**Hand-over note: surveillance hexacopter for a rescue federation**

I visited a federation of volunteer search-and-rescue clubs. They need a surveillance hexacopter with a gimbal camera, to look for missing people by day and night. They expect about 50 a year.

**Transport and handling**
- One drone travels complete, with battery and camera, in a van bay of 800 × 600 mm and 650 mm high. It must stand there by itself.
- Ready to fly, it must fit a launch platform 1.6 m across.
- Making it ready, changing the battery and taking off the camera must need no tools.
- Ready-to-fly mass: 6.5 kg.

**Flight**
- The clubs already charge 22.2 V lithium packs.
- 15 minutes of hover, with a fifth of the charge left.
- If one rotor stops, enough lift must remain to come down under power.
- Crews land on car parks and fields. It must survive touching down at 1.4 m/s.
- It must work in showers.

**Camera**
- Allow 1 kg for the camera with its gimbal.
- Crews want a zoom picture, a heat picture, a wide picture in poor light, and the distance to what they see.
- It must look 150° to either side and straight down, and turn at 100°/s. Rotor vibration must not spoil the picture.

**Safety and upkeep**
- One pull by hand must cut all power.
- The federation's workshop has a saw, a bench drill, a small lathe and a small mill, and nothing for composites. It wants to repair bent landing gear itself.

**Cost**
This is a middle-priced product. Price matters, but a drone that stays at base with a broken part costs them more goodwill than a higher invoice.

Processes and suppliers are open.

## Design

## What the brief turns into loads

The aircraft comes out at 7.51 kg, or 74 N: 12.3 N a rotor in hover. If one rotor stops, its opposite must stop too for balance, and four carry 18.4 N each.

Touching down at 1.4 m/s and stopping in 5 mm means 1.4² / (2 × 0.005) = 196 m/s², or 20 g. A quarter of 7.51 kg then presses with 368 N, or about 355 N without the mass of the legs and skids themselves. I design for 355 N upward and 65 N sideways on each leg, and for 145 N downward at each rotor as the arms overshoot.

## Getting the rotors into an 800 × 600 bay

The rotors stand 500 mm from the centre and from each other. Propellers of 430 mm leave 70 mm between tips and span 1,430 mm. The arms must fold. From pivot to pod end they measure 312 + 35 = 347 mm.

| Fold | Result |
|---|---|
| Flat, all one way round | Ends lie on a radius of √(188² + 347²) = 395 mm, at least 684 mm across: too big for 600 |
| Upward | The tilting camera reaches 293 mm below the arms: 293 + 347 = 640 mm before any ground clearance, and thrust pushes the hinge open |
| **Downward** | Needs tall legs; thrust pushes the hinge shut |

Downward wins and sets the leg height: the arm axis stands at 358 mm, so folded front pods clear the floor by 10 mm. The side arms stop at 76°, outside the skids. The rear pivots sit at 220 mm instead of 188, because the hull is longer there. Folded, the aircraft is about 690 × 505 × 586 mm.

## A hinge that thrust closes

Full thrust from a fresh pack gives 27 N × 312 mm = 8.4 N m, which presses the knuckle against the roof of its block. Flight needs no latch for that. Landing reverses it: 145 N × 312 mm = 45 N m. A captive M4 thumb screw 27 mm from the pivot takes 1,680 N, or 190 MPa on its 8.8 mm²; its 303 stainless yields at about 240 MPa. I estimate 375 MPa in the block's rim, still to be tested, so the block is 7075-T6 with a yield of about 503 MPa.

Disc springs and fibre washers give the pivot 1.5 N m of friction against the arm's 1.0 N m, so an unlocked arm stays where it is put.

The 28 × 0.6 mm arm tube sees 145 N × 262 mm / 346 mm³ = 110 MPa at the knuckle's mouth.

## Rotors

The 330 rpm/V outrunner gives 0.029 N m/A, so 0.58 N m at 20 A. The propeller then turns at 6,300 rpm for 25 N. That speed uses 6,300 / 330 = 19.1 V of the 22.2 V. Drive is direct, on two 695 bearings. The blades fold back along the arm.

## Two thin plates carry arms and legs

At a hinge block's screws a landing gives 145 N × 353 mm = 51 N m. One plate of 3.7 mm, 40 mm wide, would see 51,000 / 91 = 560 MPa and yield. The same metal split into 2.5 mm below and 1.2 mm above, 42 mm apart, takes the moment as about 1,170 N of pull and push. Brackets bring each leg's moment into both plates, and a flat tie joins each pair of leg sockets.

The struts are 16 mm with 1 mm walls in front, and 20 mm with 0.5 mm walls behind. They act as the landing springs. This is the most doubtful place. Fore and aft, the skid holds the front and rear feet together. Sideways, on slippery ground, a front strut with a 0.5 mm wall and no help would see 438 MPa from the upright load and 640 MPa with the side load. The skid would pass part of that to the stiffer rear strut. If they shared it evenly, both would see about 310 MPa from the upright load and 460 MPa with the side load, close to the yield of about 503 MPa. The front struts therefore have 1 mm walls, which cost about 40 g: their section modulus is 166 mm³ instead of 91.5, so even without help they see 640 × 91.5 / 166 = 353 MPa. Being stiffer, they may stop the aircraft up to √(166 / 91.5) = 1.35 times as hard, which means about 475 MPa here, 505 MPa in the hinge rims and 257 MPa in the lock screws. The rear struts, at 146 mm³, then see as much: 460 × (91.5 + 146) / (166 + 146) × 1.35 = 473 MPa if the load is shared evenly. Rims and lock screws would then yield: the rims must become thicker than the model's 4.5 mm, and the screws must be of class 70 stainless, which yields at 450 MPa. After that, drops must prove them and both pairs of struts.

## Holding the camera still

The gimbal could hang from its rubber dampers in tension. I put the four silicone balls under a plate instead, so they work in compression. The plate is 100 mm long over a 78 mm hole, so a torn ball cannot drop the camera.

Both axes are driven directly by hollow-shaft motors:

| Axis | Needed to reach 120°/s in 0.1 s | Rated |
|---|---|---|
| Pan | 1 kg as a 185 × 112 mm block: 0.0039 kg m² × 21 rad/s² = 0.08 N m | 0.15 N m |
| Tilt | 0.55 kg as a 138 × 112 mm block: 0.0014 × 21 = 0.03 N m | 0.08 N m |

A brass weight balances the head about its tilt axis. The head holds a 10x zoom camera, thermal and wide cameras, a 1,500 m rangefinder and an infrared lamp. It keeps about 65 mm above the ground at any tilt.

## Power and wires

The 16 Ah pack gives 43 A in hover and 135 A at full thrust, through 150 A connectors. A loop key under the tail is in series with the pack. Six fused outputs feed the arms. Wires run inside the tubes and pass close to each pivot, where folding only bends them. A slip ring in the pan motor's bore carries the head's leads.

## Materials and making at 50 a year

Carbon laminate would be lighter, but the federation cannot work it.

| Pieces | Material | Process and what it asks |
|---|---|---|
| Arm tubes | 6061-T6 | Sawn; holes drilled in a jig |
| Struts, skids | 7075-T6 | Sawn; plain round tube |
| Centre plates, ties | 7075-T6 | Laser-cut; flat |
| Hinge blocks | 7075-T6 | Milled; rounded deep corners |
| Knuckles, motor mounts, leg sockets | 6061-T6 | Turned or milled |
| Hull, covers, skid tees, yoke, camera shells | PA12 | Printed from nylon powder; no moulds, thin walls; the tees' strut sockets are then bored |
| Blades | PA6-GF30 | Moulded; 600 a year and a twisted section justify two tools; walls of 0.8 mm up to a thin tail |
| Sensor frame, battery tray, guard rail | 5052-H32 | Bent |

Motor windings and magnets, gimbal motors, bearings, cameras, fasteners and all electronics except the power board are bought.

## Assembly and service

1. Dowel and screw the hinge blocks to the bottom plate; add hull, legs and skids.
2. Build each arm on the bench, hang it on its pivot and set the friction.
3. Fit and plug in the electronics, then close top plate and cover.
4. Hang the gimbal: one plug, four thumb screws.
5. Strap in the pack, shut the hatch's six quarter-turn studs, fit the propellers. The power key goes in last.

To free a bent strut, pull one rubber sleeve off its skid, loosen the tees' pinch bolts and draw the skid out. The strut then comes out after its two cross bolts are removed and the epoxy in its upper socket is warmed. Its printed tee is used again. Epoxy in the tee would fill the 0.3 mm of play that printing leaves, but would cost a tee with every strut. So the tee's socket is bored to 0.1 mm of play, and an M3 cross bolt draws its walls onto the strut. The two bolts are parallel, so a new strut is drilled in one setting; each tee has holes for either side of the aircraft. Drops must show that the nylon round the bolt holds.

## Check against the brief

| Target | Verdict |
|---|---|
| 800 × 600 × 650 mm, standing | Met: about 690 × 505 × 586 mm; only 10 mm under the front pods |
| 1.6 m platform | Met: 1.43 m |
| No tools | Met: thumb screws, quarter-turn studs, straps, plugs |
| 6.5 kg | **Missed**: 7.51 kg, in part the price of metal tubes and plates; carbon ones would not win back the whole 1.0 kg. Question to the federation: may it weigh this much, or should camera and flight time shrink? |
| 22.2 V packs | Met: six cells of 3.7 V in series |
| 15 min with a fifth left | To be tested: 16 Ah × 0.8 / 43 A = 17.9 min |
| One rotor stopped | Lift met: 4 × 25 = 100 N against 74 N; control to be tested, and so is the motors' heating on the way down, as 0.58 × 18.4 / 25 = 0.43 N m is above their rated 0.35 N m |
| 1.4 m/s landing | To be tested once hinge rims and lock screws are stronger; these, the struts and the nylon round the tees' bolts are the weak spots |
| Showers | To be tested; hatch and lid have gaskets, the cover only laps the hull, and the motors are open |
| Camera and gimbal, 1 kg | Mount sized for it; to be weighed |
| Four kinds of sensing | Met: zoom, thermal and wide low-light cameras, and a rangefinder |
| 150° each side, straight down | Met: 170° and 90°; skids and struts enter the side views, and the federation must say whether crews can work with that |
| 100°/s | To be tested in wind; motors are rated for 120°/s |
| Steady picture | To be tested |
| One pull cuts power | Met: the loop key breaks the pack's plus lead, which feeds every drive and rail |
| Landing gear repaired by the federation | Partly met: struts and skids need only a saw and a drill, and their tees are used again; a broken tee is replaced from printed spares |
| Middle price | Not costed; parts and labour must be priced, and spares listed so that no drone waits at base for a part |

The release of the model below waits for the stronger rims and lock screws, the costing, every test still open above and the federation's answers on mass and side views.

design.py (build123d, millimetres) builds the pieces and their assembly, and ends with product, the parts list, where each made piece names the folder of its shop programs. Its other words: bodies: what moves as one, the first standing still; joins: how the copies of a body hold; joints: a tree, each at 0 in the pose drawn; stops: copies that meet at the end of a range; cables: drawn only; order: each copy with the way it comes from, and how far; show: about six seconds of the product at work; yearly: how many are made in a year; spec: the ratings, loads, sizes and flows of such a product; drives: what moves each axis; tools: tool points with their payload; balances: it walks, flies, swims or balances. Part 1 of 5:

FILE: design.py
"""Surveillance hexacopter with folding arms and a two-axis camera gimbal. Nose toward -y, port toward +x."""

import math
from collections import defaultdict

from build123d import *


# ---------------------------------------------------------------- shop sizes
PITCH = {2: 0.4, 2.5: 0.45, 3: 0.5, 4: 0.7, 6: 1}
CLEAR = {2: 2.4, 2.5: 2.9, 3: 3.4, 4: 4.2, 6: 6.4}
HEAD_ROOM = {2: 4.4, 2.5: 5.4, 3: 6.6}
INSERT_LENGTH = {2: 3, 2.5: 4, 3: 4}
CLINCH_HOLE, CLINCH_STANDOFF = 4.2, 6
LEAD = -0.4  # in an outline's corner, a negative size is a chamfer and a positive one a radius
EDGE = -0.3
SKIN, THIN_SKIN = 1.5, 1.2  # walls of the printed covers; thin where they carry no load
PRINT_GAP = 0.3

# ---------------------------------------------------------------- layout
ROTOR_RADIUS, ARM_Z = 500, 358
PIVOT_RADIUS, REAR_PIVOT_RADIUS = 188, 220
STATIONS = (0, 60, 120, 180, 240, 300)  # port front arm at 300
PIVOTS = [REAR_PIVOT_RADIUS if a in (60, 120) else PIVOT_RADIUS for a in STATIONS]
FOLDS = [76 if a in (0, 180) else 90 for a in STATIONS]  # the side arms stop short of the skids
BLADE_ANGLES = (66, 161, 13, 66, 170, 30)

# ---------------------------------------------------------------- arm hinge, about its pivot, x along the arm
BLOCK_W, BLOCK_LOW, BLOCK_TOP, BLOCK_ROOT, BLOCK_END = 40, -22, 20, -51, 19
BLOCK_ROUND, BLOCK_WALL, SLOT_START = 4, 2, -25
RIM_T, RIM_PROUD, RIM_TOP = 4.5, 2, 25
ROOF_CORNER, CHANNEL_LEAD = 4, (2, 0.7)  # between roof and cheeks; length and depth of the lead-in at the channel's mouth
FINGER_H, FINGER_GAP, WINDOW_END = 4.5, 22, -27  # root between the plates
MILL_CORNER, DEEP_CORNER = 4.2, 6.2
BLOCK_SCREWS = [(x, y) for x in (-36, -47) for y in (-14.5, 14.5)]
BLOCK_DOWELS, DOWEL, DOWEL_HOLE = [(-41.5, y) for y in (-14.5, 14.5)], (2.5, 6), 2.55  # two in each plate
STOP_Z = BLOCK_TOP - BLOCK_WALL
PIN_D, PIN_PLAY, PIN_HEAD_D, PIN_HEAD_H, PIN_THREAD = 6, 0.04, 11, 2.4, 8
# The knuckle with its two ground friction washers goes in with 0.15 of play. The pivot screw is then set to 1.5 N m of friction, against an arm of 1.0 N m:
# three disc springs in series press with 670 N, of which about 160 draw the cheeks in. The washer stands clear of the pin's end, so that the screw can take up wear.
FRICTION_WASHER, FOLD_PLAY = (6.2, 18, 0.8), 0.15
DISC_SPRING, DISC_FITTED, DISCS, PIN_ENTRY, TAKE_UP = (6.2, 12.5, 0.7), 0.78, 3, 0.4, 0.8
DISC_STACK, WASHER_SEAT, PIVOT_WASHER_H = DISCS * DISC_FITTED, PIN_D + 0.1, PIN_ENTRY + TAKE_UP + 2.2
# A captive thumb screw draws the spread knuckle against the block's lug with about 350 N, and leaves no play; thrust adds to that.
# In a hard landing the arm hangs on the screw with up to 45 N m, or 1,670 N: 375 MPa in the rim, which springs back from it.
LOCK_X, LUG_W, LOCK_THREAD, LOCK_TIP, LOCK_TURNS = 27, 14, 4, 14.5, 6
RETAINER_HOLE, RETAINER_D, RETAINER_TOP, KNOB_D, KNOB_H = 7, 10, 30.5, 11, 9
LOCK_BUSH_D, LOCK_BUSH_Z = 6, (14.3, 17.8)
KNUCKLE_D, EAR_BAND_D, EAR_R, KNUCKLE_BACK, KNUCKLE_FRONT = 37, 39, 9, 7.5, 38
KNUCKLE_W = BLOCK_W - 2 * BLOCK_WALL - 2 * FRICTION_WASHER[2] - FOLD_PLAY
WAIST, KNUCKLE_NECK, KNUCKLE_SHOULDER_D = (10, 19), (32, 36.5), 33.5
KNUCKLE_WAY, LOCATE_X = 26.5, 28
TUBE_D, TUBE_WALL, TUBE_PLAY, SOCKET_DEPTH = 28, 0.6, 0.2, 40  # drawn tube is within 0.1; epoxy fills the gap
SLEEVE_D, SLEEVE_PLAY, SLEEVE_L, SLIT, SLIT_L = 31, 0.06, 12, 2, 11
TUBE_START = KNUCKLE_FRONT + SLEEVE_L - SOCKET_DEPTH
LOCATE_BACK, LOCATE_HOLE = LOCATE_X - TUBE_START, 3.1
COLLAR_D, COLLAR_W, COLLAR_LUG_W, COLLAR_LUG, COLLAR_SCREW, COLLAR_EDGE = 38, 8, 12, 26, 22, 1
WIRE_Z, GRIP_TABS, GRIP_T, GRIP_SLOT, GRIP_SLIT = -2, (32, 14), 1.5, (8.4, 2.7), 0.4  # a rubber bulkhead shuts the block's root and grips the wires

# ---------------------------------------------------------------- pod, about the motor's axis at the height of the arm
POD_R, POD_BACK, POD_BACK_W, POD_CORNER, POD_LOW, POD_WALL = 35, -50, 44, 4, -23, 1
DECK_LOW, DECK_TOP = 15.4, 17
TUBE_END = POD_BACK - SLEEVE_L + SOCKET_DEPTH
SOCKET_END, SOCKET_WAY = TUBE_END + 1.5, 26
POD_SCREW_X, POD_SCREW_Z, POD_SCREW_SEAT, POD_POST_X, POD_POST_SEAT = -40, 10.5, 24, 30.5, 3
DECK_VENTS, DECK_VENT_W = [(40, 58), (246, 320)], 11  # from and to which angle
POD_EYE, POD_DRAIN = (4, 4, 25), (4.5, 1.8, -42, -17, 25.2)  # the eye: size, height, angle; a drain in each flank: rim, hole, x, z, face
POD_BEAD, POD_SEAM, DECK_SCREW, DECK_THREAD = (0.6, 2), (0.5, 1.2), (-45.5, 12.5), 4.5  # height and width of bead and seam; two blanking screws in the deck's accessory points
# The speed controller is bedded in thermal paste on two pads of the mount, which with the arm sheds its heat in the rotor's wash.
ESC_PLATE, ESC_SIZE, ESC_X, ESC_TOP, ESC_SCREW_SPAN = (44, 36, 2.5), (31, 36, 9), 3, 13, 38
ESC_PAD_END, ESC_PAD, ESC_PHASES, PHASE_SOCKET = -13, (18, 33, 10), [(x, -12) for x in (-11, -6, -1)], (4, 3)

# ---------------------------------------------------------------- motor and propeller, from the deck up
MOTOR_D, BASE_D, BASE_T, BASE_HUB_D, BASE_HUB_H = 58, 56, 1.5, 31, 5
PILOT_D, PILOT_H, MOTOR_PCD, VENT_D, VENT_RADIUS = 16, 1, 25, 8, 22  # four M3 on 25: the usual motor base
STATOR_D, STATOR_BORE, STATOR_Z, STATOR_H, STATOR_SLOTS, END_TURN = 50, 16, 10, 8, 24, 3
STATOR_SEAT_D, BASE_HOLE_D, BASE_HOLE_PCD = 19, 4.5, 24  # four holes lighten the base's hub
MOTOR_BEARING, BEARING_PRESS = (5, 13, 4), 0.015  # 695
GROMMET_BORE, GROMMET_FLANGE = 5, (11, 1)
TOP_BEARING_Z, SHOULDER_BORE = 19, 11.6  # a bearing goes into each end of the base, and the shoulder between them holds the rotor both ways
CAN_LOW, CAN_TOP, CAN_BORE, MAGNETS, MAGNET_BORE = 7.5, 23, 55.6, 28, 50.8
BELL_SPIGOT, BELL_ROOM_D, BELL_ROOF, BELL_TOP, BELL_BOSS_D, BELL_HUB_D, HUB_Z = 2, 53, 26, 28, 7, 20, 38
SPOKES, SPOKE_W, SPOKE_FROM, SPOKE_TO = 6, 5, 13, 25
BELL_HOLES, BELL_HOLE_D = [(-6.7, 0), (6.7, 0)], 4.5  # they lighten the hub, and take the balancing putty
PRELOAD_SPRING = (5.2, 7.4, 1.7)  # between the bell and the upper inner ring: it takes up the stack's scatter of 0.35 each way
SHAFT_PLAY = 0.01  # ground to 5 f6, the shaft slides in the inner rings of the 695 bearings
SHAFT_D, SHAFT_LOW, SHAFT_TOP, CLIP_GROOVE, CLIP_T = MOTOR_BEARING[0] - SHAFT_PLAY, -3, 62, 4, 0.7
BELL_BORE, SHAFT_PRESS, SHAFT_LEAD = 5, 0.03, (0.4, 0.75)  # H7/u6: the shaft is ground larger where the bell grips it, behind a lead-in cone
SHAFT_SEAT_D, SHAFT_SEAT_LOW, SHAFT_SEAT_TOP = BELL_BORE + SHAFT_PRESS, CAN_TOP + PRELOAD_SPRING[2], HUB_Z - 0.5
PROP_PILOT, PROP_SCREW_SPAN, PROP_SCREW_DEPTH = 4, 12, 6  # 4 mm pilot, two M3 at 12: the usual propeller seat
HUB_T, HUB_R, HUB_SPACER_D, BLADE_X, EYE_R, ROOT_T = 1.5, 11, 18, 21, 7, 4
BLADE_STOW, BLADE_BACK, BLADE_FORE = 90, 125.5, 129.5  # stowed; swung until it meets the hub plate, and the spacer
# Each blade turns on a bush that is spigoted in both plates, between a wave washer and a nylon shim: 26 MPa in its eye at full speed.
EYE_D, EYE_PLAY, BUSH_SEAT, BUSH_PLAY, BUSH_SPIGOT, BUSH_BORE = 6, 0.2, 4.5, 0.04, 1.3, 3.1
WAVE_GAP, BLADE_SHIM = 0.7, (6, 12, 0.5)
WAVE_WASHER = (6.2, 12, WAVE_GAP)  # the room that its waves fill
HUB_GAP = WAVE_GAP + ROOT_T + BLADE_SHIM[2]
BLADE_Z = HUB_Z + HUB_T + WAVE_GAP + ROOT_T / 2
CAP_Z = HUB_Z + 2 * HUB_T + HUB_GAP
CAP_H, CAP_TOP_D, CAP_ROOM_D, CAP_ROOM_H, CAP_FLATS = 17, 20, 18.4, 11, (17, 5)
BLADE_ROOT, BLADE_TIP = 29, 215
BLADE_WALL, BLADE_TAIL, TAIL_RUN = 0.8, 0.3, 1.5  # the section keeps the mould's least wall until it runs out into its thin tail
BLADE_ROWS = [  # at even steps from root to tip: trailing edge, leading edge, pitch angle, thickness
    (-6.3, 6.3, 0, 3.6), (-10, 8.3, 13, 3.7), (-18.5, 12.3, 19.5, 3.5), (-23, 15, 17, 3.2), (-22, 15, 14.5, 2.9), (-19.8, 14.1, 12.3, 2.7), (-17.6, 13.1, 10.7, 2.5),
    (-15.6, 12, 9.5, 2.3), (-13.7, 10.9, 8.6, 2.1), (-11.8, 9.7, 7.9, 1.9), (-9.9, 8.4, 7.2, 1.6), (-8, 6.8, 6.6, 1.35), (-6, 5, 6, 1.1)]
BLADE_SHANK = {0: 3, 1: 1.4}  # the first two sections are fuller toward the tail, and blend into the root
BLADE_CAMBER, BLADE_CREST, BLADE_POINTS = 0.035, 0.4, 14  # NACA four-digit sections with a round nose: camber and its place, as shares of the chord

# ---------------------------------------------------------------- body
HULL = [(68, -140), (114, -100), (124, -38), (148, -26), (148, 70), (134, 96), (130, 149), (58, 190), (40, 216)]  # port half
HULL_CORNER, HULL_LOW = 14, ARM_Z - 36
BOTTOM_T, TOP_T = 2.5, 1.2
FLOOR_Z, CEILING_Z = ARM_Z + BLOCK_LOW, ARM_Z + BLOCK_TOP
BELLY_Z, HULL_TOP = FLOOR_Z - BOTTOM_T, CEILING_Z + TOP_T
BOOT_END, BOOT_WALL, TOP_EAR_END, SCREW_HEAD_GAP = -24.5, 2, -26, 2.2
HULL_TABS, TAB_D, TAB_H = [(32, -134), (106.5, -98.5), (142, 40), (126.5, 126)], 9, 6.5
STANDOFFS, STANDOFF_D, STANDOFF_THREAD = [(55, 108), (21, 205)], 5.5, 6
FLANK_SCREW_BACK, FLANK_SCREW_Z, FLANK_PROUD = 14, ARM_Z - 28, 1.5  # a blanking screw in an accessory point, ahead of each flank's inside corner
PANEL_SIZE, PANEL_Z, PANEL_T, PANEL_SCREWS, PANEL_BOSS = (98, 38), ARM_Z - 2, 1, (88, 29), (6.5, 5)
NOSE_PLATE_SIZE, NOSE_PLATE_Z, NOSE_PLATE_T, NOSE_PLATE_SCREWS = (64, 23), ARM_Z - 5, 1.5, (56, 15)
RAIL_D, RAIL_WALL, RAIL_Z, RAIL_BEND, RAIL_HANGER_D = 6, 1, ARM_Z - 46, 24, 6.5
RAIL = [(116.5, -62), (110.5, -98), (66.5, -136.5)]
RAIL_SCREW_X, RAIL_SCREW_ON = 32, 14
COVER_LIP, COVER_RIM, COVER_TOP, COVER_INSET = 1.5, ARM_Z + 25.5, ARM_Z + 46, 18
COVER_SKIRT, COVER_FLANGE = 2.5, 1  # the flange sits on the hull's wall, and the skirt laps it
COVER_SCREWS, COVER_SEAT = [(94, -104), (131, -23), (123, 112), (32, 206)], ARM_Z + 33.5
COVER_BOSS_D, COVER_BOSS_PROUD = 9, 0.8  # the bosses follow the facets, so that rain runs off the screws
COVER_WASHER = (3.2, 6, 0.5)  # seals each screw
COVER_SLOTS, COVER_SLOT_SIZE, COVER_SLOT_DEPTH = [((120.5, 134), 94), ((106.5, -80), 81)], (18, 3), 1.5  # blind, against rain
COVER_SEAM_Y, SEAM = 62, (1.6, 0.8)
DECK_BEAD = [(66.5, -92), (86, -78), (93, -20), (93, 134), (66.5, 154)]  # runs round the fittings on each side of the hatch
BEAD_DRAINS, BEAD_DRAIN_W = (-14, 57, 67, 124), 3  # gaps in its outer side
HATCH_SIZE, HATCH_Y, HATCH_CORNER, HATCH_LOW, HATCH_T = (129, 258), 29, 9, COVER_TOP - 1.2, 1.8
HATCH_LEDGE, LEDGE_LOW, HATCH_STUDS = 14.5, COVER_TOP - 4, [(60, -82), (60, 12), (60, 142)]
TURN_HEAD, TURN_SHANK, TURN_BAR, TURN_HOLE = (8, 1.8), 3, (4.4, 1.8, 1.5), 4.8  # quarter-turn studs with a folding bail
# A wave washer under each head takes up 0.4 of scatter either way. A split washer, sprung into a neck of the shank, keeps the stud in the hatch; it lies in a recess of the cover.
TURN_SPRING, TURN_RETAINER, TURN_RECESS = (5, 8, 0.8), (2.3, 7, 0.5), (8, 0.8)
RECEPTACLE, RECEPTACLE_ROOF = (6, 5.5), 1.5
HATCH_SEAM_Y, HATCH_NICK, HATCH_GROOVE = -3, (30, -95, (22, 3)), 0.5  # a seam across it ahead of the lid, and a nick for a finger at its front edge
HATCH_RIB, HATCH_RIM, HATCH_RIB_Y = (1.5, 3), 7, (-48, -12, 110)
GASKET_INSET, GASKET_W, GASKET_T, GASKET_GROOVE = 10, 3, 2, 1.4
LID_SIZE, LID_Y, LID_CORNER, LID_T, LID_SINK, LID_SCREWS, LID_GRIP = (102, 92), 48, 8, 1.5, 0.7, (87, 77), (42, 6, 2)
LID_LEDGE, LID_RIM, LID_GASKET_INSET, LID_GASKET_T, LID_GROOVE = 15, 4, 10.5, 1.5, 1
MAST_Y, MAST_D, MAST_WALL, MAST_BASE_D, MAST_BASE_H, MAST_BASE_WALL = 184, 8, 1, 44, 10, 2
MAST_BOSS_D, MAST_BOSS_H, MAST_PCD, MAST_SOCKET = 14, 7, 30, 8
# The compass has one heading only: uneven screws in base and receiver, an index screw in the rod's foot, and a mitre on its top.
MAST_SCREW_ANGLES, MAST_INDEX_HOLE, MAST_MITRE, MAST_SEAT, MAST_WAY = (40, 140, 270), 3.1, 30, 3, 12
MAST_ROOF = MAST_BASE_H - 2.5
# The lead goes down a chimney of the cover, which a gasket seals to the base's roof. The base's rim stands clear of the deck, so that water runs out.
CHIMNEY_D, MAST_DRAIN = 19, 0.5
PUCK_D, PUCK_Z, PUCK_H, PUCK_FLOOR, PUCK_NECK = 56, ARM_Z + 203, 25, 2, (14, 12)
PUCK_BAND, MAST_GROOVE = (0.5, 3), (0.5, 4, 6)  # height and width of the band at the cap's foot; depth of the base's groove, from and to which height
GNSS_SIZE, GNSS_SCREW, GNSS_SOCKET = (44, 12), (16, 5), (4.5, 3, 3)  # its plug passes the rod
STUD, STUD_L = 6, 8  # M6 bulkhead studs of antennas and button
STUBS, STUB_SIZE = [(-42, 168), (74, 118)], (8, 26)
BUTTON_AT, BUTTON_SIZE = (76, 86), (11, 4)
LIGHT_AT, LIGHT_SIZE = (78, 8), (9, 3)
STUD_WASHER, STUD_NUT = (6.4, 12, 1.6), (10, 3)
STUD_SEAL, STUD_SEAL_FITTED = (STUD, 10, 1), 0.8  # a rubber washer under each stud of the cover
SIDE_ANTENNA_AT, SIDE_ANTENNA_SIZE, SIDE_BOSS = (189, ARM_Z + 34), (9, 44), (15, 3)
SHORT_ANTENNA_AT, SHORT_ANTENNA_SIZE = (121, -20), (16, 52)
LONG_ANTENNA_AT, LONG_ANTENNA_SIZE = (-121, -20), (11, 170)

# ---------------------------------------------------------------- inside the body
# Hatch, lid and rim leave 4 or more over pack and straps, for a pack that is thicker or swells; the rim also clears the pack's play in its tray.
BATTERY_SIZE, BATTERY_Y, PAD_T = (90, 195, 50), 19, 2
PAD_SIZE, PAD_WINDOW, PAD_SPAN = (88, 82), (54, 62), 106
TRAY_T, TRAY_BEND, TRAY_LIP, TRAY_LIP_W, TRAY_PLAY, TRAY_FEET, TRAY_FOOT_H = 1, 1, 12, 50, 1.5, (72, 100), 4
TRAY_Z = FLOOR_Z + TRAY_FOOT_H - TRAY_T
BATTERY_Z = TRAY_Z + TRAY_T + PAD_T
TRAY_WINDOWS, TRAY_WINDOW = (0, 62, 1, 3), (56, 52, 6)
STRAP_W, STRAP_T, STRAP_SPAN, HANDLE_W = 20, 1.2, 140, 76
BOARD_SIZE, BOARD_Y, BOARD_T, BOARD_HOLES = (96, 76), 160, 1.6, (86, 66)
BOARD_Z = BELLY_Z + CLINCH_STANDOFF
AS150_AT, AS150_SIZE, AS150_PINS, AS150_HOLE = (0, -26), (28, 13, 15), 14, 7.2  # AS150U: two 7 mm contacts
KEY_AT, KEY_LOOP = (0, -6.5), (17, 4)  # the power key hangs under the tail
XT30_X, XT30_Y, XT30_SIZE, XT30_PINS, XT30_HOLE = 30, (-19.5, -5, 9.5), (13, 5.5, 9), (-4, 1), 2.1
BOARD_SOCKETS = {"controller": (-43, -16), "bus": (-43, -3), "backup": (-43, 10), "gimbal": (43, -14), "radio": (43, -2), "computer": (43, 10)}
FC_AT, FC_TRAY_SIZE, FC_TRAY_T, FC_MOUNTS, FC_MOUNT_SIZE = (-90, 8), (50, 74), 1.2, (40, 66), (8, 8, 2, 3)  # a mount's diameter, height, thread and its depth
MODULES = {  # centre, size, screw pattern, sockets on top
    "Flight controller": (FC_AT, (38, 54, 12), (28, 44), {"supply": (11, 21), "backup": (-13, 4), "bus": (5.5, 12), "button": (0, 21), "mast": (-5.5, 12), "receiver": (-11, 21), "radio": (0, -21), "gimbal": (11, -21)}),
    "Video radio": ((92, 9.5), (42, 66, 14), (32, 56), {"supply": (-8, 26), "computer": (8, 26), "video": (-11, -26), "controller": (0, -26), "antenna": (11, -26), "light": (-2, 6)}),
    "Mission computer": ((88, 100), (38, 46, 12), (28, 36), {"supply": (-11, 16), "stub": (0, 16), "antenna": (11, 16), "radio": (12, -16)}),
    "Control receiver": ((-103, 103), (24, 36, 9), (14, 26), {"antenna": (-4, -12), "controller": (3, 0), "stub": (0, 12)}),
    "Gimbal controller": ((0, -104), (52, 28, 13), (42, 18), {"controller": (-18, -6), "video": (0, -6), "supply": (18, -6)})}
GIMBAL_PLUG_AT, GIMBAL_PLUG_SIZE = (0, 6), (18, 7, 5)  # under the controller: all of the gimbal's leads end in it
SOCKET_SIZE, BOARD_SOCKET_H = (9, 5, 3), 4.3  # JST-GH
# The plate stays whole between each pair of legs, and under the power board it has only slots too narrow for a finger. A bonded liner shuts them all.
BELLY_WINDOWS = [((0, 19), (108, 86)), ((0, -65), (100, 48)), ((0, 98), (102, 44)), ((0, -115), (32, 18)), ((88, 100), (58, 26)), ((-76, 100), (32, 48)), ((-106, 103), (20, 16)),
                 *[((s * x, y), size) for x, y, size in ((93, 10, (62, 44)), (74, -82, (24, 28)), (64, 139, (26, 20))) for s in (1, -1)]]
BELLY_SLOTS, BELLY_SLOT = [(x, y) for y, xs in ((145, (-32, -18, 18, 32)), (170, (-45, 45)), (187, (-28, -14, 0, 14, 28))) for x in xs], (32, 10)
WINDOW_CORNER, LINER_T = 7, 0.3
LINER = [(30, -128), (30, -100), (90, -100), (90, -66), (64, -50), (64, -32), (74, -22.5), (116, -22.5), (128, -10), (128, 42), (86, 42), (86, 68), (121, 84), (121, 124), (82, 128), (82, 146),
         (54, 162), (54, 184), (38, 210)]
# The battery and the power board come out through the bay. A band crosses ahead of it, and a spoke runs to each leg's bracket.
TOP_BAY, TOP_NOSE_WINDOW = [(50, -85), (50, 152), (46.5, 190), (34, 197)], [(34, -124), (44, -98)]
TOP_WINDOWS = [[(60, -98), (100, -86), (104, -65), (60, -46)], [(60, -33), (108, -39), (122, -14), (126, 54), (60, 47)], [(60, 59), (120, 76), (114, 100), (111, 127), (60, 142)]]

# ---------------------------------------------------------------- undercarriage
SKID_X, SKID_D, SKID_FRONT, SKID_REAR, SKID_WALL = 218, 20, -218, 256, 0.5
FOOT_D, FOOT_L, FOOT_END, FOOT_STRETCH = 26, 54, 3, 0.6
FOOT_FLUTES, FOOT_FLUTE, FOOT_FLUTE_D = 8, 5, 23  # the sleeve stands on ribs, which cushion it
SKID_Z = FOOT_D / 2
LEGS = {"Front": ((90, -45), -142, 16), "Rear": ((111, 62), 120, 20)}  # top, place on the skid, strut diameter
STRUT_WALL = {"Front": 1, "Rear": 0.5}
LEG_FOOT, LEG_FOOT_T, LEG_SCREWS_X, LEG_SCREWS_Y, LEG_ROOT, LEG_THREAD = (-21, 25.5), 4, (-17, 21.5), 6, 3.2, 5
LEG_SEAT, LEG_SHOULDER, LEG_BOLT, LEG_MOUTH, LEG_SOCKET_WALL, LEG_PLAY = 12, 17, 32, 42, 1.7, 0.2
# A bracket over each socket reaches the top plate, so that both plates take the leg's moment as pull and push, from whichever side it comes.
BRACKET_W, BRACKET_FOOT_T, BRACKET_SPAN, BRACKET_WALL, BRACKET_HEAD, BRACKET_CORNER, BRACKET_SCREW_SPAN = 18, 3.5, 27.6, 1.5, (8, 5.5), 3.1, 10
# A flat tie joins the toes of each pair of sockets, and takes half of the legs' spread: 1 kN.
TIE_X, TIE_DROP, TIE_W, TIE_T, TIE_EYE, TOE_W, TOE_THREAD = {"Front": -10, "Rear": -13.5}, 17, 6, 2, 9, 8, 9
TEE_D, TEE_ENDS, TEE_SEAT, TEE_MOUTH, TEE_WALL = 25, (-22, 56), 15, 50, 2.7
TEE_PLAY, TEE_BOLT, TEE_BOLT_SINK = 0.1, 42, 0.5  # the strut's socket is bored after printing; the cross bolt's height up the strut, and the depth of its seats
TEE_LUG_X, TEE_LUG_Z, TEE_LUG, TEE_SLIT_FROM = 46, 15.5, (10, 10), 28
TEE_WEB_T, TEE_WEB_H = 2, 36  # a web blends the strut's socket into the sleeve

# ---------------------------------------------------------------- gimbal
PAN_Y, TILT_Z = -84, ARM_Z - 211
PAN_RANGE, TILT_RANGE = 170, 90
RING_Z, RING_T, RING_HOLE, POSTS = ARM_Z - 47.5, 1.5, 78, (116, 68)  # damped mount
RING, THUMB_HEAD = [(22, -45), (63, -39), (63, -29), (46, -12), (46, 12), (63, 29), (63, 39), (22, 45)], (11, 3)  # port half
DAMPERS, DAMPER_SIZE = (88, 54), (15, 14, 3, 5.5)
GIMBAL_PLATE_Z, GIMBAL_PLATE_T, GIMBAL_PLATE_SIZE, GIMBAL_PLATE_HOLE = RING_Z + RING_T + DAMPER_SIZE[1], 1.5, (100, 66), 48
HOUSING_D, HOUSING_BAND, HOUSING_BAND_R, HOUSING_LOW, HOUSING_STEP, HOUSING_PCD, HOUSING_DECK = 72, 80, 28, ARM_Z - 100, ARM_Z - 79, 62, 3
WING, WING_Y = [(x, HOUSING_LOW + z) for x, z in ((30, 2), (46, 2), (68, 28), (68, 45), (30, 45))], (-24, 12)
PORT_COVER, PORT_AT, PORT_SCREW_SPAN = (9, 36, 1), (45, HOUSING_LOW + 25), 27
WING_SCREW_AT = (59, HOUSING_LOW + 30)
PAN_MOTOR, PAN_PCD, PAN_BORE = (47, 24), 30, 12.7
SLIP_RING, SLIP_RING_Z, SLIP_HUB = (12.5, 22), 8, (8.8, 10)  # in the pan motor's bore
MOTOR_SOCKET_IN, MOTOR_SOCKET_WAY = 4, 8  # phases and encoder plug into each motor's back, so far from its rim
TILT_MOTOR, TILT_PCD, TILT_BORE = (40, 18), 20, 10.1
YOKE_IN, YOKE_OUT, YOKE_DEPTH, YOKE_KNEE, YOKE_SHOULDER, YOKE_CROWN, YOKE_BEND, YOKE_WALL = 73, 85, 36, 62, 42, 90, 18, 1.5
NECK_D, NECK_TOP, NECK_ROOF, NECK_FLANGE = 46, 110, 4, (60, 2)
NECK_BOSS, HUB_RIB = (12, -20, 88, 98), (1.2, 2)  # the boss: diameter, y, from and to which height
# End stops lie just past the controller's range. Radii, half angle and height of their lugs
PAN_STOP, TILT_STOP, TILT_STOP_AT = (24.2, 28, 4.2, 3.5), (16, 23, 9, 2), 95
STOP_TRACK = (30, 48, 0.6)  # the head's lugs run in a groove of the yoke: diameters and depth
HUB_D, HUB_OUT, HUB_ROOM, HUB_FLOOR = 52, 90, 47.5, 4.5
SPIGOT_STUB, SPIGOT_FLANGE, SPIGOT_POST, SPIGOT_WAY, SPIGOT_WINDOW = 11, (27, 2), (12, 13.8), 7.5, (7.5, 5.8)  # the head's plug passes way and window
CABLE_BUSH, CABLE_BUSH_Y = (5, 7.6, 4), 3.3  # slit, so that it goes round the lead once the plug is through
SIDE_CAP_T, SIDE_CAP_LIP = 2.5, 2
IDLER_BEARING = (10, 19, 5)  # 6800
SPIGOT_PLAY, SPIGOT_CLEAR, IDLER_PRESS = 0.02, 10.4, 0.01  # the spigot slides in the inner ring
IDLER_LAND = 12.4  # shoulder for a 6800's inner ring: through it the head holds the yoke's arms apart
IDLER_D, IDLER_FLANGE, IDLER_PCD, IDLER_WAY, IDLER_GAP = 22, (34, 3), 28, 17, 1
HEAD = [(70, 36), (40, 69)]  # a quarter of the head's section
HEAD_CORNER, FACE_Y, FACE_SCALE, FACE_EDGE = 16, -50, 0.94, 7
HEAD_PADS, HEAD_PAD = (-10, 10), (13, 9, 1.5)  # on the upper port corner
HEAD_REAR = [(20, 1), (32, 0.965), (43, 0.88), (52, 0.74), (59, 0.56), (62, 0.42)]  # y, scale
HEAD_SCREWS, HEAD_BOSS_D, HEAD_LAP, HEAD_BAND = (48, 126), 8, 2.5, (9, 0.8)
FACE_SCREWS, FACE_SEAT, FRAME_SCREW = [(-5, -33), (-3, -52), (48, -20)], -44, (18, 51)
FACE_DIMPLES, FACE_DIMPLE = [(-5, -26), (56, 17)], (3, 0.3)
FRAME_Y, FRAME_T, FRAME_BEND, FRAME_EAR_R, FRAME_H, FRAME_CORNER = -18, 1.5, 1.5, 17, 57, 14
FRAME_X = YOKE_IN - TILT_MOTOR[1]
BEZEL_D, BEZEL_H, BEZEL_WALL, BEZEL_MOUTH = 76, 12, 1.5, 63
GLASS_T, GLASS_Y, GLASS_LAP, LENS_FRONT = 2, -46.5, 2, -44
SENSORS = {  # place on the face, window, lens barrel, body, place of one of its two screws
    "Zoom camera": ((-21, 25), 46, 40, (46, 48, 56), (18, 19)),
    "Wide camera": ((39, 34), 32, 20, (24, 28, 22), (-7, 11)),
    "Rangefinder": ((40, 1), 26, 14, (18, 28, 50), (-4, 10.5)),
    "Thermal camera": ((27, -36), 40, 26, (30, 30, 42), (12, -12)),
    "Infrared lamp": ((-32, -40), 30, 18, (24, 24, 20), (-9, 9))}
PROCESSOR_AT, PROCESSOR_SIZE, PROCESSOR_SCREW = (-13, -12), (48, 12, 50), (19, 0)
PROCESSOR_SOCKETS = {name: 6.8 * k for k, name in enumerate(("Fan", "Infrared lamp", "Zoom camera", "Wide camera", "Thermal camera", "Rangefinder", "Yoke"), -3)}
SMALL_SOCKET = (6, 4, 2)  # JST-SH
# A fan in the head's back draws air in through a filter mesh and keeps the head under pressure: the air leaves past the cameras, through a mesh underneath and the pivots' gaps.
FAN_SIZE, FAN_SCREWS, FAN_BORE, FAN_GRILLE = (30, 30, 7), (24, 24), 28, (5, 4.6, 3.2)  # the grille: slots, pitch, width
OUTLET_Y, OUTLET_SLOTS, OUTLET_SLOT, MESH_SIZE = 12, (7, 4.4), (11, 3.2), (34, 15, 0.2)
PIVOT_GAP, LABYRINTH_W, LABYRINTH_GAP = 0.75, 3.5, 1  # a collar round each pivot runs close to the yoke, and sheds rain
TRIM_D, TRIM_L, TRIM_AT, TRIM_CRADLE = 12, 43, (51, -29), (36, 2)  # balances the head about the tilt axis

UP, DOWN = (0, 0, 1), (0, 0, -1)
ON_BASE = (Align.CENTER, Align.CENTER, Align.MIN)
HANGING = (Align.CENTER, Align.CENTER, Align.MAX)
FLIP = Rot(180, 0, 0)
HINGES = [Rot(0, 0, a) * Pos(r, 0, ARM_Z) for a, r in zip(STATIONS, PIVOTS)]


# ================================================================ drawing aids
def outline(points, plane=Plane.XY):
    """A polygon whose corners (x, y, size) are rounded or chamfered."""
    with BuildSketch(plane) as sketch:
        Polygon(*[p[:2] for p in points], align=None)
        for x, y, *size in points:
            if size and size[0]:
                corner = sketch.vertices().sort_by_distance((x, y, 0))[0]
                fillet(corner, size[0]) if size[0] > 0 else chamfer(corner, -size[0])
    return sketch.sketch


def half_section(points):
    """Corners (diameter, z, size) of a turned piece."""
    return outline([(d / 2, *rest) for d, *rest in points], Plane.XZ)


def both_sides(half):
    return [*half, *[(-x, *rest) for x, *rest in reversed(half)]]


def rounded(points, radius):
    return [(x, y, radius) for x, y in points]


def inset(points, by):
    """An anticlockwise polygon with each side moved inward."""
    moved = []
    for before, here, after in zip([points[-1], *points], points, [*points[1:], points[0]]):
        a, b = ((Vector(q) - Vector(p)).normalized().rotate(Axis.Z, 90) for p, q in ((before, here), (here, after)))
        corner = Vector(here) + (a + b) * (by / (1 + a.dot(b)))
        moved.append((corner.X, corner.Y))
    return moved


def grid(span, centre=(0, 0)):
    return [(centre[0] + i * span[0] / 2, centre[1] + j * span[1] / 2) for i in (-1, 1) for j in (-1, 1)]


def polar(radius, angle):
    return radius * math.cos(math.radians(angle)), radius * math.sin(math.radians(angle))


def circle_of(count, diameter, start=0):
    return [polar(diameter / 2, start + 360 * k / count) for k in range(count)]


def sector(inner, outer, half, middle):
    return outline([polar(r, middle + s * half) for r, s in ((inner, -1), (outer, -1), (outer, 1), (inner, 1))])


def level(points, z=0):
    return [Pos(x, y, z) for x, y in points]


def under(points, z=0):
    return [Pos(x, y, z) * FLIP for x, y in points]


def facing(point, way):
    return Plane(origin=point, z_dir=way).location


def spot(place, x=0, y=0, z=0):
    return (place * Pos(x, y, z)).position


def plan(places):
    return [(p.position.X, p.position.Y) for p in places]


def bore(d, depth, places):
    """Holes that enter at each place, against its z."""
    with Locations(*places):
        Cylinder(d / 2, depth, align=HANGING, mode=Mode.SUBTRACT)


def boss(d, height, places):
    with Locations(*places):
        Cylinder(d / 2, height, align=HANGING)


def tapped(d, depth, places):
    """Blind threads, with the tap's room below."""
    bore(d, depth, places)
    bore(d - PITCH[d], depth + 2 * PITCH[d], places)


def insert_holes(d, places):
    bore(d + 1, INSERT_LENGTH[d], places)
    bore(d + 0.4, INSERT_LENGTH[d] + 1.5, places)


def punch(d, points):
    with Locations(*points):
        Circle(d / 2, mode=Mode.SUBTRACT)


# ================================================================ arm
def block_section(proud=0, top=BLOCK_TOP):
    return outline(both_sides([(BLOCK_W / 2 + proud, BLOCK_LOW - proud, 1 + proud), (BLOCK_W / 2 + proud, top, BLOCK_ROUND + proud)]), Plane.YZ)


def channel_plan():
    """It runs on past the lug."""
    slot, end = BLOCK_W / 2 - BLOCK_WALL, LOCK_X + 2 * LUG_W
    return outline([(SLOT_START, -slot, DEEP_CORNER), (end, -slot, DEEP_CORNER), (end, slot, DEEP_CORNER), (SLOT_START, slot, DEEP_CORNER)])


def channel_mouth():
    slot, (length, depth) = BLOCK_W / 2 - BLOCK_WALL, CHANNEL_LEAD
    return outline([(BLOCK_END - length, -slot), (BLOCK_END, -slot - depth), (BLOCK_END, slot + depth), (BLOCK_END - length, slot)])


def make_hinge_block():
    with BuildPart() as block:
        extrude(Pos(BLOCK_ROOT, 0, 0) * block_section(), BLOCK_END - BLOCK_ROOT)
        extrude(Pos(BLOCK_END - RIM_T, 0, 0) * block_section(RIM_PROUD, RIM_TOP), RIM_T)
        # the lug that carries the lock screw
        lug = [(BLOCK_END - 1, -LUG_W), (BLOCK_END, -LUG_W), (BLOCK_END, -LUG_W / 2, DEEP_CORNER), (LOCK_X, -LUG_W / 2)]
        with BuildSketch(Plane.XY.offset(STOP_Z)):
            add(outline([*lug, *[(x, -y, *r) for x, y, *r in reversed(lug)]]))
            with Locations((LOCK_X, 0)):
                Circle(LUG_W / 2)
        extrude(amount=RIM_TOP - STOP_Z)
        # the channel for the knuckle; its roof is the stop that takes the thrust
        with BuildPart(mode=Mode.SUBTRACT) as channel:
            extrude(Pos(0, 0, STOP_Z) * channel_plan(), -BLOCK_W - 5)
            fillet(channel.edges().group_by(Axis.Z)[-1], ROOF_CORNER)
        extrude(Pos(0, 0, EAR_R) * channel_mouth(), -BLOCK_W, mode=Mode.SUBTRACT)
        # two crossing slots leave four fingers between the centre plates
        with BuildSketch(Plane.YZ.offset(WINDOW_END)):
            with Locations((0, (BLOCK_TOP + BLOCK_LOW) / 2)):
                Rectangle(FINGER_GAP, 2 * BLOCK_W)
                Rectangle(2 * BLOCK_W, BLOCK_TOP - BLOCK_LOW - 2 * FINGER_H)
        extrude(amount=BLOCK_ROOT - WINDOW_END, mode=Mode.SUBTRACT)
        with Locations((SLOT_START, 0, STOP_Z)):  # the cables' way into the channel
            Box(2 * DEEP_CORNER, FINGER_GAP, 2 * BLOCK_W, align=HANGING, mode=Mode.SUBTRACT)
        bore(3, FINGER_H + 1, level(BLOCK_SCREWS, BLOCK_TOP) + under(BLOCK_SCREWS, BLOCK_LOW))
        bore(PIN_D, BLOCK_W, [facing((0, BLOCK_W / 2, 0), (0, 1, 0))])
        bore(DOWEL[0], FINGER_H + 1, level(BLOCK_DOWELS, BLOCK_TOP) + under(BLOCK_DOWELS, BLOCK_LOW))
        bore(RETAINER_HOLE, RIM_TOP - STOP_Z, [Pos(LOCK_X, 0, RIM_TOP)])
    return block.part


def knuckle_blank():
    """The knuckle as it leaves the lathe."""
    mouth, seat, sleeve = KNUCKLE_FRONT + SLEEVE_L, TUBE_D + TUBE_PLAY, SLEEVE_D - SLEEVE_PLAY
    with BuildPart() as blank:
        corners = [(KNUCKLE_WAY, -EAR_R - 1), (EAR_BAND_D, -EAR_R - 1), (EAR_BAND_D, WAIST[0]), (SLEEVE_D, WAIST[0]), (SLEEVE_D, WAIST[1]), (KNUCKLE_D, WAIST[1]),
                   (KNUCKLE_D, KNUCKLE_NECK[0], EDGE), (SLEEVE_D, KNUCKLE_NECK[0]), (SLEEVE_D, KNUCKLE_NECK[1]), (KNUCKLE_SHOULDER_D, KNUCKLE_NECK[1]),
                   (KNUCKLE_SHOULDER_D, KNUCKLE_FRONT, EDGE), (sleeve, KNUCKLE_FRONT), (sleeve, mouth, LEAD), (seat, mouth, LEAD), (seat, TUBE_START), (KNUCKLE_WAY, TUBE_START)]
        revolve(outline([(x, d / 2, *size) for d, x, *size in corners]), Axis.X)
    return blank.part


def slit(mouth, plane):
    """The slit of a clamp sleeve that ends at x = mouth."""
    with BuildSketch(plane) as sketch:
        with Locations((mouth, 0)):
            SlotOverall(2 * SLIT_L, SLIT)
    return sketch.sketch


def make_knuckle():
    with BuildPart() as knuckle:
        add(knuckle_blank())
        Box(200, KNUCKLE_W, 2 * STOP_Z, mode=Mode.INTERSECT)
        with BuildSketch(Plane.XZ):  # two ears round the pivot
            add(outline([(0, -EAR_R), (KNUCKLE_BACK, -EAR_R, MILL_CORNER), (KNUCKLE_BACK, -KNUCKLE_D), (100, -KNUCKLE_D), (100, KNUCKLE_D), (KNUCKLE_BACK, KNUCKLE_D), (KNUCKLE_BACK, EAR_R, MILL_CORNER), (0, EAR_R)]))
            Circle(EAR_R)
        extrude(amount=KNUCKLE_D, both=True, mode=Mode.INTERSECT)
        extrude(slit(KNUCKLE_FRONT + SLEEVE_L, Plane.XZ), SLEEVE_D, both=True, mode=Mode.SUBTRACT)
        bore(PIN_D, KNUCKLE_D, [facing((0, KNUCKLE_D / 2, 0), (0, 1, 0))])
        bore(LOCK_BUSH_D, STOP_Z, [Pos(LOCK_X, 0, STOP_Z)])
        bore(3, STOP_Z, [Pos(LOCATE_X, 0, -STOP_Z) * FLIP])
    return knuckle.part


def make_pivot_pin():
    """A barrel nut: its head bears on one cheek; its end guides the disc springs on the other, and the washer that the screw draws onto them."""
    shank, length = PIN_D - PIN_PLAY, BLOCK_W + DISC_STACK + PIN_ENTRY
    with BuildPart() as pin:
        revolve(half_section([(0, -length), (shank, -length, LEAD), (shank, 0), (PIN_HEAD_D, 0), (PIN_HEAD_D, PIN_HEAD_H, -0.6), (0, PIN_HEAD_H)]), Axis.Z)
        tapped(3, PIN_THREAD, [Pos(0, 0, -length) * FLIP])
        bore(3, PIN_HEAD_H + 0.8, [Pos(0, 0, PIN_HEAD_H)])
        with BuildSketch(Plane.XY.offset(PIN_HEAD_H)):
            RegularPolygon(1.5, 6, major_radius=False)
        extrude(amount=-PIN_HEAD_H, mode=Mode.SUBTRACT)
    return pin.part


def make_pivot_washer():
    floor, top = PIN_ENTRY + TAKE_UP, PIVOT_WASHER_H
    with BuildPart() as washer:  # countersunk for ISO 10642 M3
        revolve(half_section([(CLEAR[3], floor), (WASHER_SEAT, floor), (WASHER_SEAT, 0), (PIN_HEAD_D, 0), (PIN_HEAD_D, top, -0.6), (6.72, top), (CLEAR[3], top - (6.72 - CLEAR[3]) / 2)]), Axis.Z)
    return washer.part

def make_disc_spring():
    inner, outer, thick = DISC_SPRING
    with BuildPart() as spring:
        revolve(half_section([(inner, DISC_FITTED - thick), (outer, 0), (outer, thick), (inner, DISC_FITTED)]), Axis.Z)
    return spring.part


def make_lock_retainer():
    low, way = STOP_Z + 0.3, LOCK_THREAD + 0.2
    with BuildPart() as retainer:
        revolve(half_section([(way, low), (RETAINER_HOLE, low, EDGE), (RETAINER_HOLE, RIM_TOP), (RETAINER_D, RIM_TOP), (RETAINER_D, RETAINER_TOP, -1), (way, RETAINER_TOP)]), Axis.Z)
    return retainer.part


def make_lock_screw():
    top = RETAINER_TOP + KNOB_H
    with BuildPart() as screw:
        revolve(half_section([(0, LOCK_TIP), (LOCK_THREAD, LOCK_TIP, LEAD), (LOCK_THREAD, RETAINER_TOP), (KNOB_D, RETAINER_TOP, 2), (KNOB_D, top, 4), (0, top)]), Axis.Z)
    return screw.part


def make_cable_grip():
    """Its slit lets the wires be laid in with their plugs on."""
    with BuildPart() as grip:
        with BuildSketch():
            RectangleRounded(*GRIP_TABS, 2)
            with Locations((0, (BLOCK_TOP + BLOCK_LOW) / 2 - WIRE_Z)):
                Rectangle(FINGER_GAP, BLOCK_TOP - BLOCK_LOW)
            with Locations((-0.25, 0)):
                SlotOverall(*GRIP_SLOT, mode=Mode.SUBTRACT)
            Rectangle(GRIP_SLIT, BLOCK_W, align=(Align.CENTER, Align.MIN), mode=Mode.SUBTRACT)
        extrude(amount=GRIP_T)
    return grip.part


def make_collar():
    with BuildPart() as collar:
        with BuildSketch() as ring:
            Circle(COLLAR_D / 2)
            add(outline(both_sides([(COLLAR_LUG_W / 2, -COLLAR_LUG, 1.5), (COLLAR_LUG_W / 2, 0)])))
            fillet([v for v in ring.vertices() if abs(math.hypot(v.X, v.Y) - COLLAR_D / 2) < 0.01 and v.Y < -COLLAR_D / 3], 1.6)
        extrude(amount=COLLAR_W)
        chamfer(collar.edges().filter_by(Plane.XY), COLLAR_EDGE)
        bore(SLEEVE_D, COLLAR_W, [FLIP])
        chamfer([e for e in collar.edges().filter_by(GeomType.CIRCLE) if abs(e.radius - SLEEVE_D / 2) < 0.01], -LEAD)
        with Locations((0, -COLLAR_LUG + 5, 0)):
            Box(SLIT, COLLAR_LUG, 3 * COLLAR_W, mode=Mode.SUBTRACT)
        screw = facing((COLLAR_LUG_W / 2, -COLLAR_SCREW, COLLAR_W / 2), (1, 0, 0))
        bore(3, COLLAR_LUG_W, [screw])
        bore(CLEAR[3], COLLAR_LUG_W / 2, [screw])
    return collar.part


def arm_tube_length(pivot):
    return ROTOR_RADIUS + TUBE_END - pivot - TUBE_START


def make_tube(d, wall, length, holes=(), hole_d=0):
    """Tube along x."""
    with BuildPart() as tube:
        with BuildSketch(Plane.YZ):
            Circle(d / 2)
            Circle(d / 2 - wall, mode=Mode.SUBTRACT)
        extrude(amount=length)
        if holes:
            bore(hole_d, d, [Pos(x, 0, d / 2) for x in holes])
    return tube.part


def make_arm_tube(pivot=PIVOT_RADIUS):
    length = arm_tube_length(pivot)
    return make_tube(TUBE_D, TUBE_WALL, length, (LOCATE_BACK, length - LOCATE_BACK), LOCATE_HOLE)


def make_rear_arm_tube():
    return make_arm_tube(REAR_PIVOT_RADIUS)


def pod_plan(less=0):
    """The round motor end, and two flanks that run from it to the arm."""
    reach = math.hypot(POD_BACK, POD_BACK_W / 2)
    touch = math.degrees(math.atan2(POD_BACK_W / 2, POD_BACK) - math.acos(POD_R / reach))
    x, y = polar(POD_R, touch)
    with BuildSketch() as sketch:
        with BuildLine():
            Polyline((x, y), (POD_BACK, POD_BACK_W / 2), (POD_BACK, -POD_BACK_W / 2), (x, -y))
            ThreePointArc((x, -y), (POD_R, 0), (x, y))
        make_face()
        fillet(sketch.vertices().group_by(Axis.X)[0], POD_CORNER)
        if less:
            offset(amount=-less)
    return sketch.sketch


def socket_section(more=0):
    with BuildSketch(Plane.YZ) as sketch:
        Circle(SLEEVE_D / 2 + more)
        Rectangle(SLEEVE_D + 2 * more, DECK_LOW + more, align=(Align.CENTER, Align.MIN))
    return sketch.sketch


POD_SCREWS = [facing((POD_SCREW_X, s * POD_SCREW_SEAT, POD_SCREW_Z), (0, s, 0)) for s in (1, -1)]
MOTOR_SCREWS, DECK_SCREWS = circle_of(4, MOTOR_PCD, 45), [(DECK_SCREW[0], s * DECK_SCREW[1]) for s in (1, -1)]
ESC_SCREWS = [(ESC_X + s * ESC_SCREW_SPAN / 2, 0) for s in (1, -1)]
ESC_LOW = ESC_TOP - ESC_PLATE[2] - ESC_SIZE[2]
ESC_SOCKET = Plane((ESC_X + 13, 0, ESC_LOW - XT30_SIZE[1] / 2 + 0.1), x_dir=(0, 1, 0), z_dir=(-1, 0, 0)).location


def deck_vents():
    with BuildSketch() as vents:
        for start, end in DECK_VENTS:
            SlotArc(Edge.make_circle(VENT_RADIUS, start_angle=start, end_angle=end), DECK_VENT_W)
    return vents.sketch


def controller_pads():
    near, far, wide = ESC_PAD
    with BuildSketch() as pads:
        with Locations((SOCKET_END, 0)):
            Rectangle(ESC_PAD_END - SOCKET_END, SLEEVE_D, align=(Align.MIN, Align.CENTER))
        with Locations(((near + far) / 2, 0)):
            RectangleRounded(far - near, wide, 2)
    return pads.sketch


def make_motor_mount():
    mouth, seat = POD_BACK - SLEEVE_L, TUBE_D + TUBE_PLAY
    with BuildPart() as mount:
        extrude(Pos(0, 0, DECK_LOW) * pod_plan(), DECK_TOP - DECK_LOW)
        extrude(Pos(POD_BACK, 0, 0) * socket_section(), SOCKET_END - POD_BACK)
        revolve(outline([(POD_BACK, 0), (POD_BACK, (SLEEVE_D - SLEEVE_PLAY) / 2), (mouth, (SLEEVE_D - SLEEVE_PLAY) / 2, LEAD), (mouth, 0)]), Axis.X)
        revolve(outline([(mouth, 0), (mouth, seat / 2 - LEAD), (mouth - LEAD, seat / 2), (TUBE_END, seat / 2), (TUBE_END, SOCKET_WAY / 2), (SOCKET_END, SOCKET_WAY / 2), (SOCKET_END, 0)]), Axis.X, mode=Mode.SUBTRACT)
        extrude(slit(mouth, Plane.XY), SLEEVE_D, both=True, mode=Mode.SUBTRACT)
        extrude(Pos(0, 0, ESC_TOP) * controller_pads(), DECK_LOW - ESC_TOP)
        deck = DECK_TOP - DECK_LOW
        extrude(Pos(0, 0, DECK_LOW) * deck_vents(), deck, dir=UP, mode=Mode.SUBTRACT)
        bore(PILOT_D + 0.05, deck, [Pos(0, 0, DECK_TOP)])
        bore(CLEAR[3], deck, level(MOTOR_SCREWS, DECK_TOP))
        bore(VENT_D, deck, [Pos(0, VENT_RADIUS, DECK_TOP)])
        bore(2.5, DECK_TOP - ESC_TOP, level(ESC_SCREWS, DECK_TOP))
        bore(2, DECK_TOP - ESC_TOP, [Pos(POD_POST_X, 0, DECK_TOP)])
        bore(3, DECK_TOP, [Pos(TUBE_END - LOCATE_BACK, 0, DECK_TOP)])
        bore(2.5, POD_SCREW_SEAT - 5, POD_SCREWS)
        tapped(2, DECK_THREAD, level(DECK_SCREWS, DECK_TOP))
    return mount.part


def make_pod_shell():
    floor, (rim, hole, x, z, face) = POD_LOW + POD_WALL, POD_DRAIN
    drains = [facing((x, s * face, z), (0, s, 0)) for s in (1, -1)]
    with BuildPart() as shell:
        extrude(Pos(0, 0, POD_LOW) * pod_plan(), DECK_LOW - POD_LOW)
        for low in (POD_LOW, DECK_LOW - POD_BEAD[1]):  # a bead round the foot and the rim
            extrude(Pos(0, 0, low) * pod_plan(-POD_BEAD[0]), POD_BEAD[1])
        with Locations(Rot(0, 0, POD_EYE[2]) * Pos(POD_R, 0, POD_LOW)):  # a seam runs down from the eye
            Box(2 * POD_SEAM[0], POD_SEAM[1], POD_EYE[1] - POD_LOW, align=ON_BASE)
        boss(rim, 3, drains)
        extrude(Pos(0, 0, floor) * pod_plan(POD_WALL), DECK_LOW - floor, mode=Mode.SUBTRACT)
        boss(7.5, POD_SCREW_SEAT - SLEEVE_D / 2, POD_SCREWS)
        boss(HEAD_ROOM[2] + 3, ESC_TOP - POD_LOW, [Pos(POD_POST_X, 0, ESC_TOP)])
        with Locations((POD_BACK, 0, 0)):
            Box(4, 2 * POD_R, 2 * POD_R, align=(Align.MAX, Align.CENTER, Align.CENTER), mode=Mode.SUBTRACT)
        extrude(Pos(POD_BACK, 0, 0) * socket_section(PRINT_GAP), 3, mode=Mode.SUBTRACT)
        bore(CLEAR[2.5], 10, POD_SCREWS)
        bore(HEAD_ROOM[2.5], 4, [p * FLIP for p in POD_SCREWS])
        bore(CLEAR[2], POD_POST_SEAT, [Pos(POD_POST_X, 0, ESC_TOP)])
        bore(HEAD_ROOM[2] + 0.4, ESC_TOP - POD_LOW - POD_POST_SEAT, [Pos(POD_POST_X, 0, POD_LOW) * FLIP])
        bore(POD_EYE[0], 4, [Rot(0, 0, POD_EYE[2]) * facing((POD_R + 1, 0, POD_EYE[1]), (1, 0, 0))])
        bore(hole, 4, drains)
        with BuildSketch(Plane.XY.offset(POD_LOW)):  # air and rain that come down through the motor leave here
            with GridLocations(8, 0, 6, 1):
                SlotOverall(30, 3, rotation=90)
        extrude(amount=POD_WALL, mode=Mode.SUBTRACT)
    return shell.part


def make_speed_controller():
    """Potted on its heat spreader, with a socket for supply and bus, and one for each phase."""
    with BuildPart() as unit:
        with Locations((ESC_X, 0, ESC_TOP)):
            Box(*ESC_PLATE, align=HANGING)
        with Locations((ESC_X, 0, ESC_LOW)):
            Box(*ESC_SIZE, align=ON_BASE)
        add(ESC_SOCKET * make_socket(XT30_SIZE))
        boss(*PHASE_SOCKET, level(ESC_PHASES, ESC_LOW))
        bore(CLEAR[2.5], ESC_PLATE[2], level(ESC_SCREWS, ESC_TOP))
    return unit.part


# ================================================================ motor and propeller
BASE_VENTS, BASE_HOLES = circle_of(8, 2 * VENT_RADIUS), circle_of(4, BASE_HOLE_PCD)
PROP_SCREWS = [(0, s * PROP_SCREW_SPAN / 2) for s in (1, -1)]
BLADE_BOLTS = [(s * BLADE_X, 0) for s in (1, -1)]
BEARING_SEAT_D, SHOULDER_LOW, BASE_TOP = MOTOR_BEARING[1] - BEARING_PRESS, MOTOR_BEARING[2] - PILOT_H, TOP_BEARING_Z + MOTOR_BEARING[2]


def motor_base_blank():
    seat = BEARING_SEAT_D
    with BuildPart() as blank:
        revolve(half_section([(seat, -PILOT_H, EDGE), (PILOT_D, -PILOT_H, EDGE), (PILOT_D, 0), (BASE_D, 0, EDGE), (BASE_D, BASE_T, EDGE), (BASE_HUB_D, BASE_T), (BASE_HUB_D, BASE_HUB_H, EDGE),
                              (STATOR_SEAT_D, BASE_HUB_H), (STATOR_SEAT_D, STATOR_Z), (STATOR_BORE - 0.04, STATOR_Z), (STATOR_BORE - 0.04, BASE_TOP, LEAD),
                              (seat, BASE_TOP, EDGE), (seat, TOP_BEARING_Z), (SHOULDER_BORE, TOP_BEARING_Z), (SHOULDER_BORE, SHOULDER_LOW), (seat, SHOULDER_LOW)]), Axis.Z)
    return blank.part


def make_motor_base():
    with BuildPart() as base:
        add(motor_base_blank())
        bore(3, BASE_HUB_H, level(MOTOR_SCREWS, BASE_HUB_H))
        bore(VENT_D, BASE_T, level(BASE_VENTS, BASE_T))
        bore(BASE_HOLE_D, BASE_HUB_H, level(BASE_HOLES, BASE_HUB_H))
    return base.part


def make_grommet():
    (flange_d, flange_t), low = GROMMET_FLANGE, DECK_LOW - DECK_TOP
    with BuildPart() as grommet:
        revolve(half_section([(GROMMET_BORE, low - flange_t, 0.5), (flange_d, low - flange_t, 0.6), (flange_d, low), (VENT_D, low), (VENT_D, BASE_T), (flange_d, BASE_T),
                              (flange_d, BASE_T + flange_t, 0.6), (GROMMET_BORE, BASE_T + flange_t, 0.5)]), Axis.Z)
    return grommet.part


def make_stator():
    coil_from, coil_to, tooth = 14, STATOR_D / 2 - 1.5, 360 / STATOR_SLOTS
    with BuildPart() as stator:
        revolve(half_section([(STATOR_BORE, 0, LEAD), (2 * coil_from + 1, 0), (2 * coil_from + 1, STATOR_H), (STATOR_BORE, STATOR_H)]), Axis.Z)
        revolve(half_section([(2 * coil_to - 1, 0), (STATOR_D, 0), (STATOR_D, STATOR_H), (2 * coil_to - 1, STATOR_H)]), Axis.Z)
        with BuildSketch(Plane.XY.offset(-END_TURN)):
            with PolarLocations(0, STATOR_SLOTS):
                Polygon(*[polar(r, s * tooth * 0.42) for r, s in ((coil_from, -1), (coil_to, -1), (coil_to, 1), (coil_from, 1))], align=None)
        extrude(amount=STATOR_H + 2 * END_TURN)
    return stator.part


def make_magnet_ring():
    with BuildPart() as ring:
        revolve(half_section([(CAN_BORE, CAN_LOW), (MOTOR_D, CAN_LOW, LEAD), (MOTOR_D, CAN_TOP), (CAN_BORE, CAN_TOP, EDGE)]), Axis.Z)
        with Locations((0, 0, STATOR_Z + STATOR_H / 2)), PolarLocations(MAGNET_BORE / 2, MAGNETS):
            Box((CAN_BORE - MAGNET_BORE) / 2 + 0.3, 4.6, STATOR_H + 2, align=(Align.MIN, Align.CENTER, Align.CENTER))
    return ring.part


def motor_bell_blank():
    spigot, low = CAN_BORE - 0.05, CAN_TOP - BELL_SPIGOT
    with BuildPart() as blank:
        revolve(half_section([(BELL_BORE, low), (spigot, low, LEAD), (spigot, CAN_TOP), (MOTOR_D, CAN_TOP), (MOTOR_D, BELL_TOP, -1.5),
                              (BELL_HUB_D, BELL_TOP, 1.5), (BELL_HUB_D, HUB_Z, LEAD), (BELL_BORE, HUB_Z)]), Axis.Z)
    return blank.part


def bell_windows():
    with BuildSketch() as windows:
        Circle(SPOKE_TO)
        Circle(SPOKE_FROM, mode=Mode.SUBTRACT)
        with PolarLocations(SPOKE_TO / 2 + 2, SPOKES):
            Rectangle(SPOKE_TO, SPOKE_W, mode=Mode.SUBTRACT)
        fillet(windows.vertices(), 2.7)
    return windows.sketch
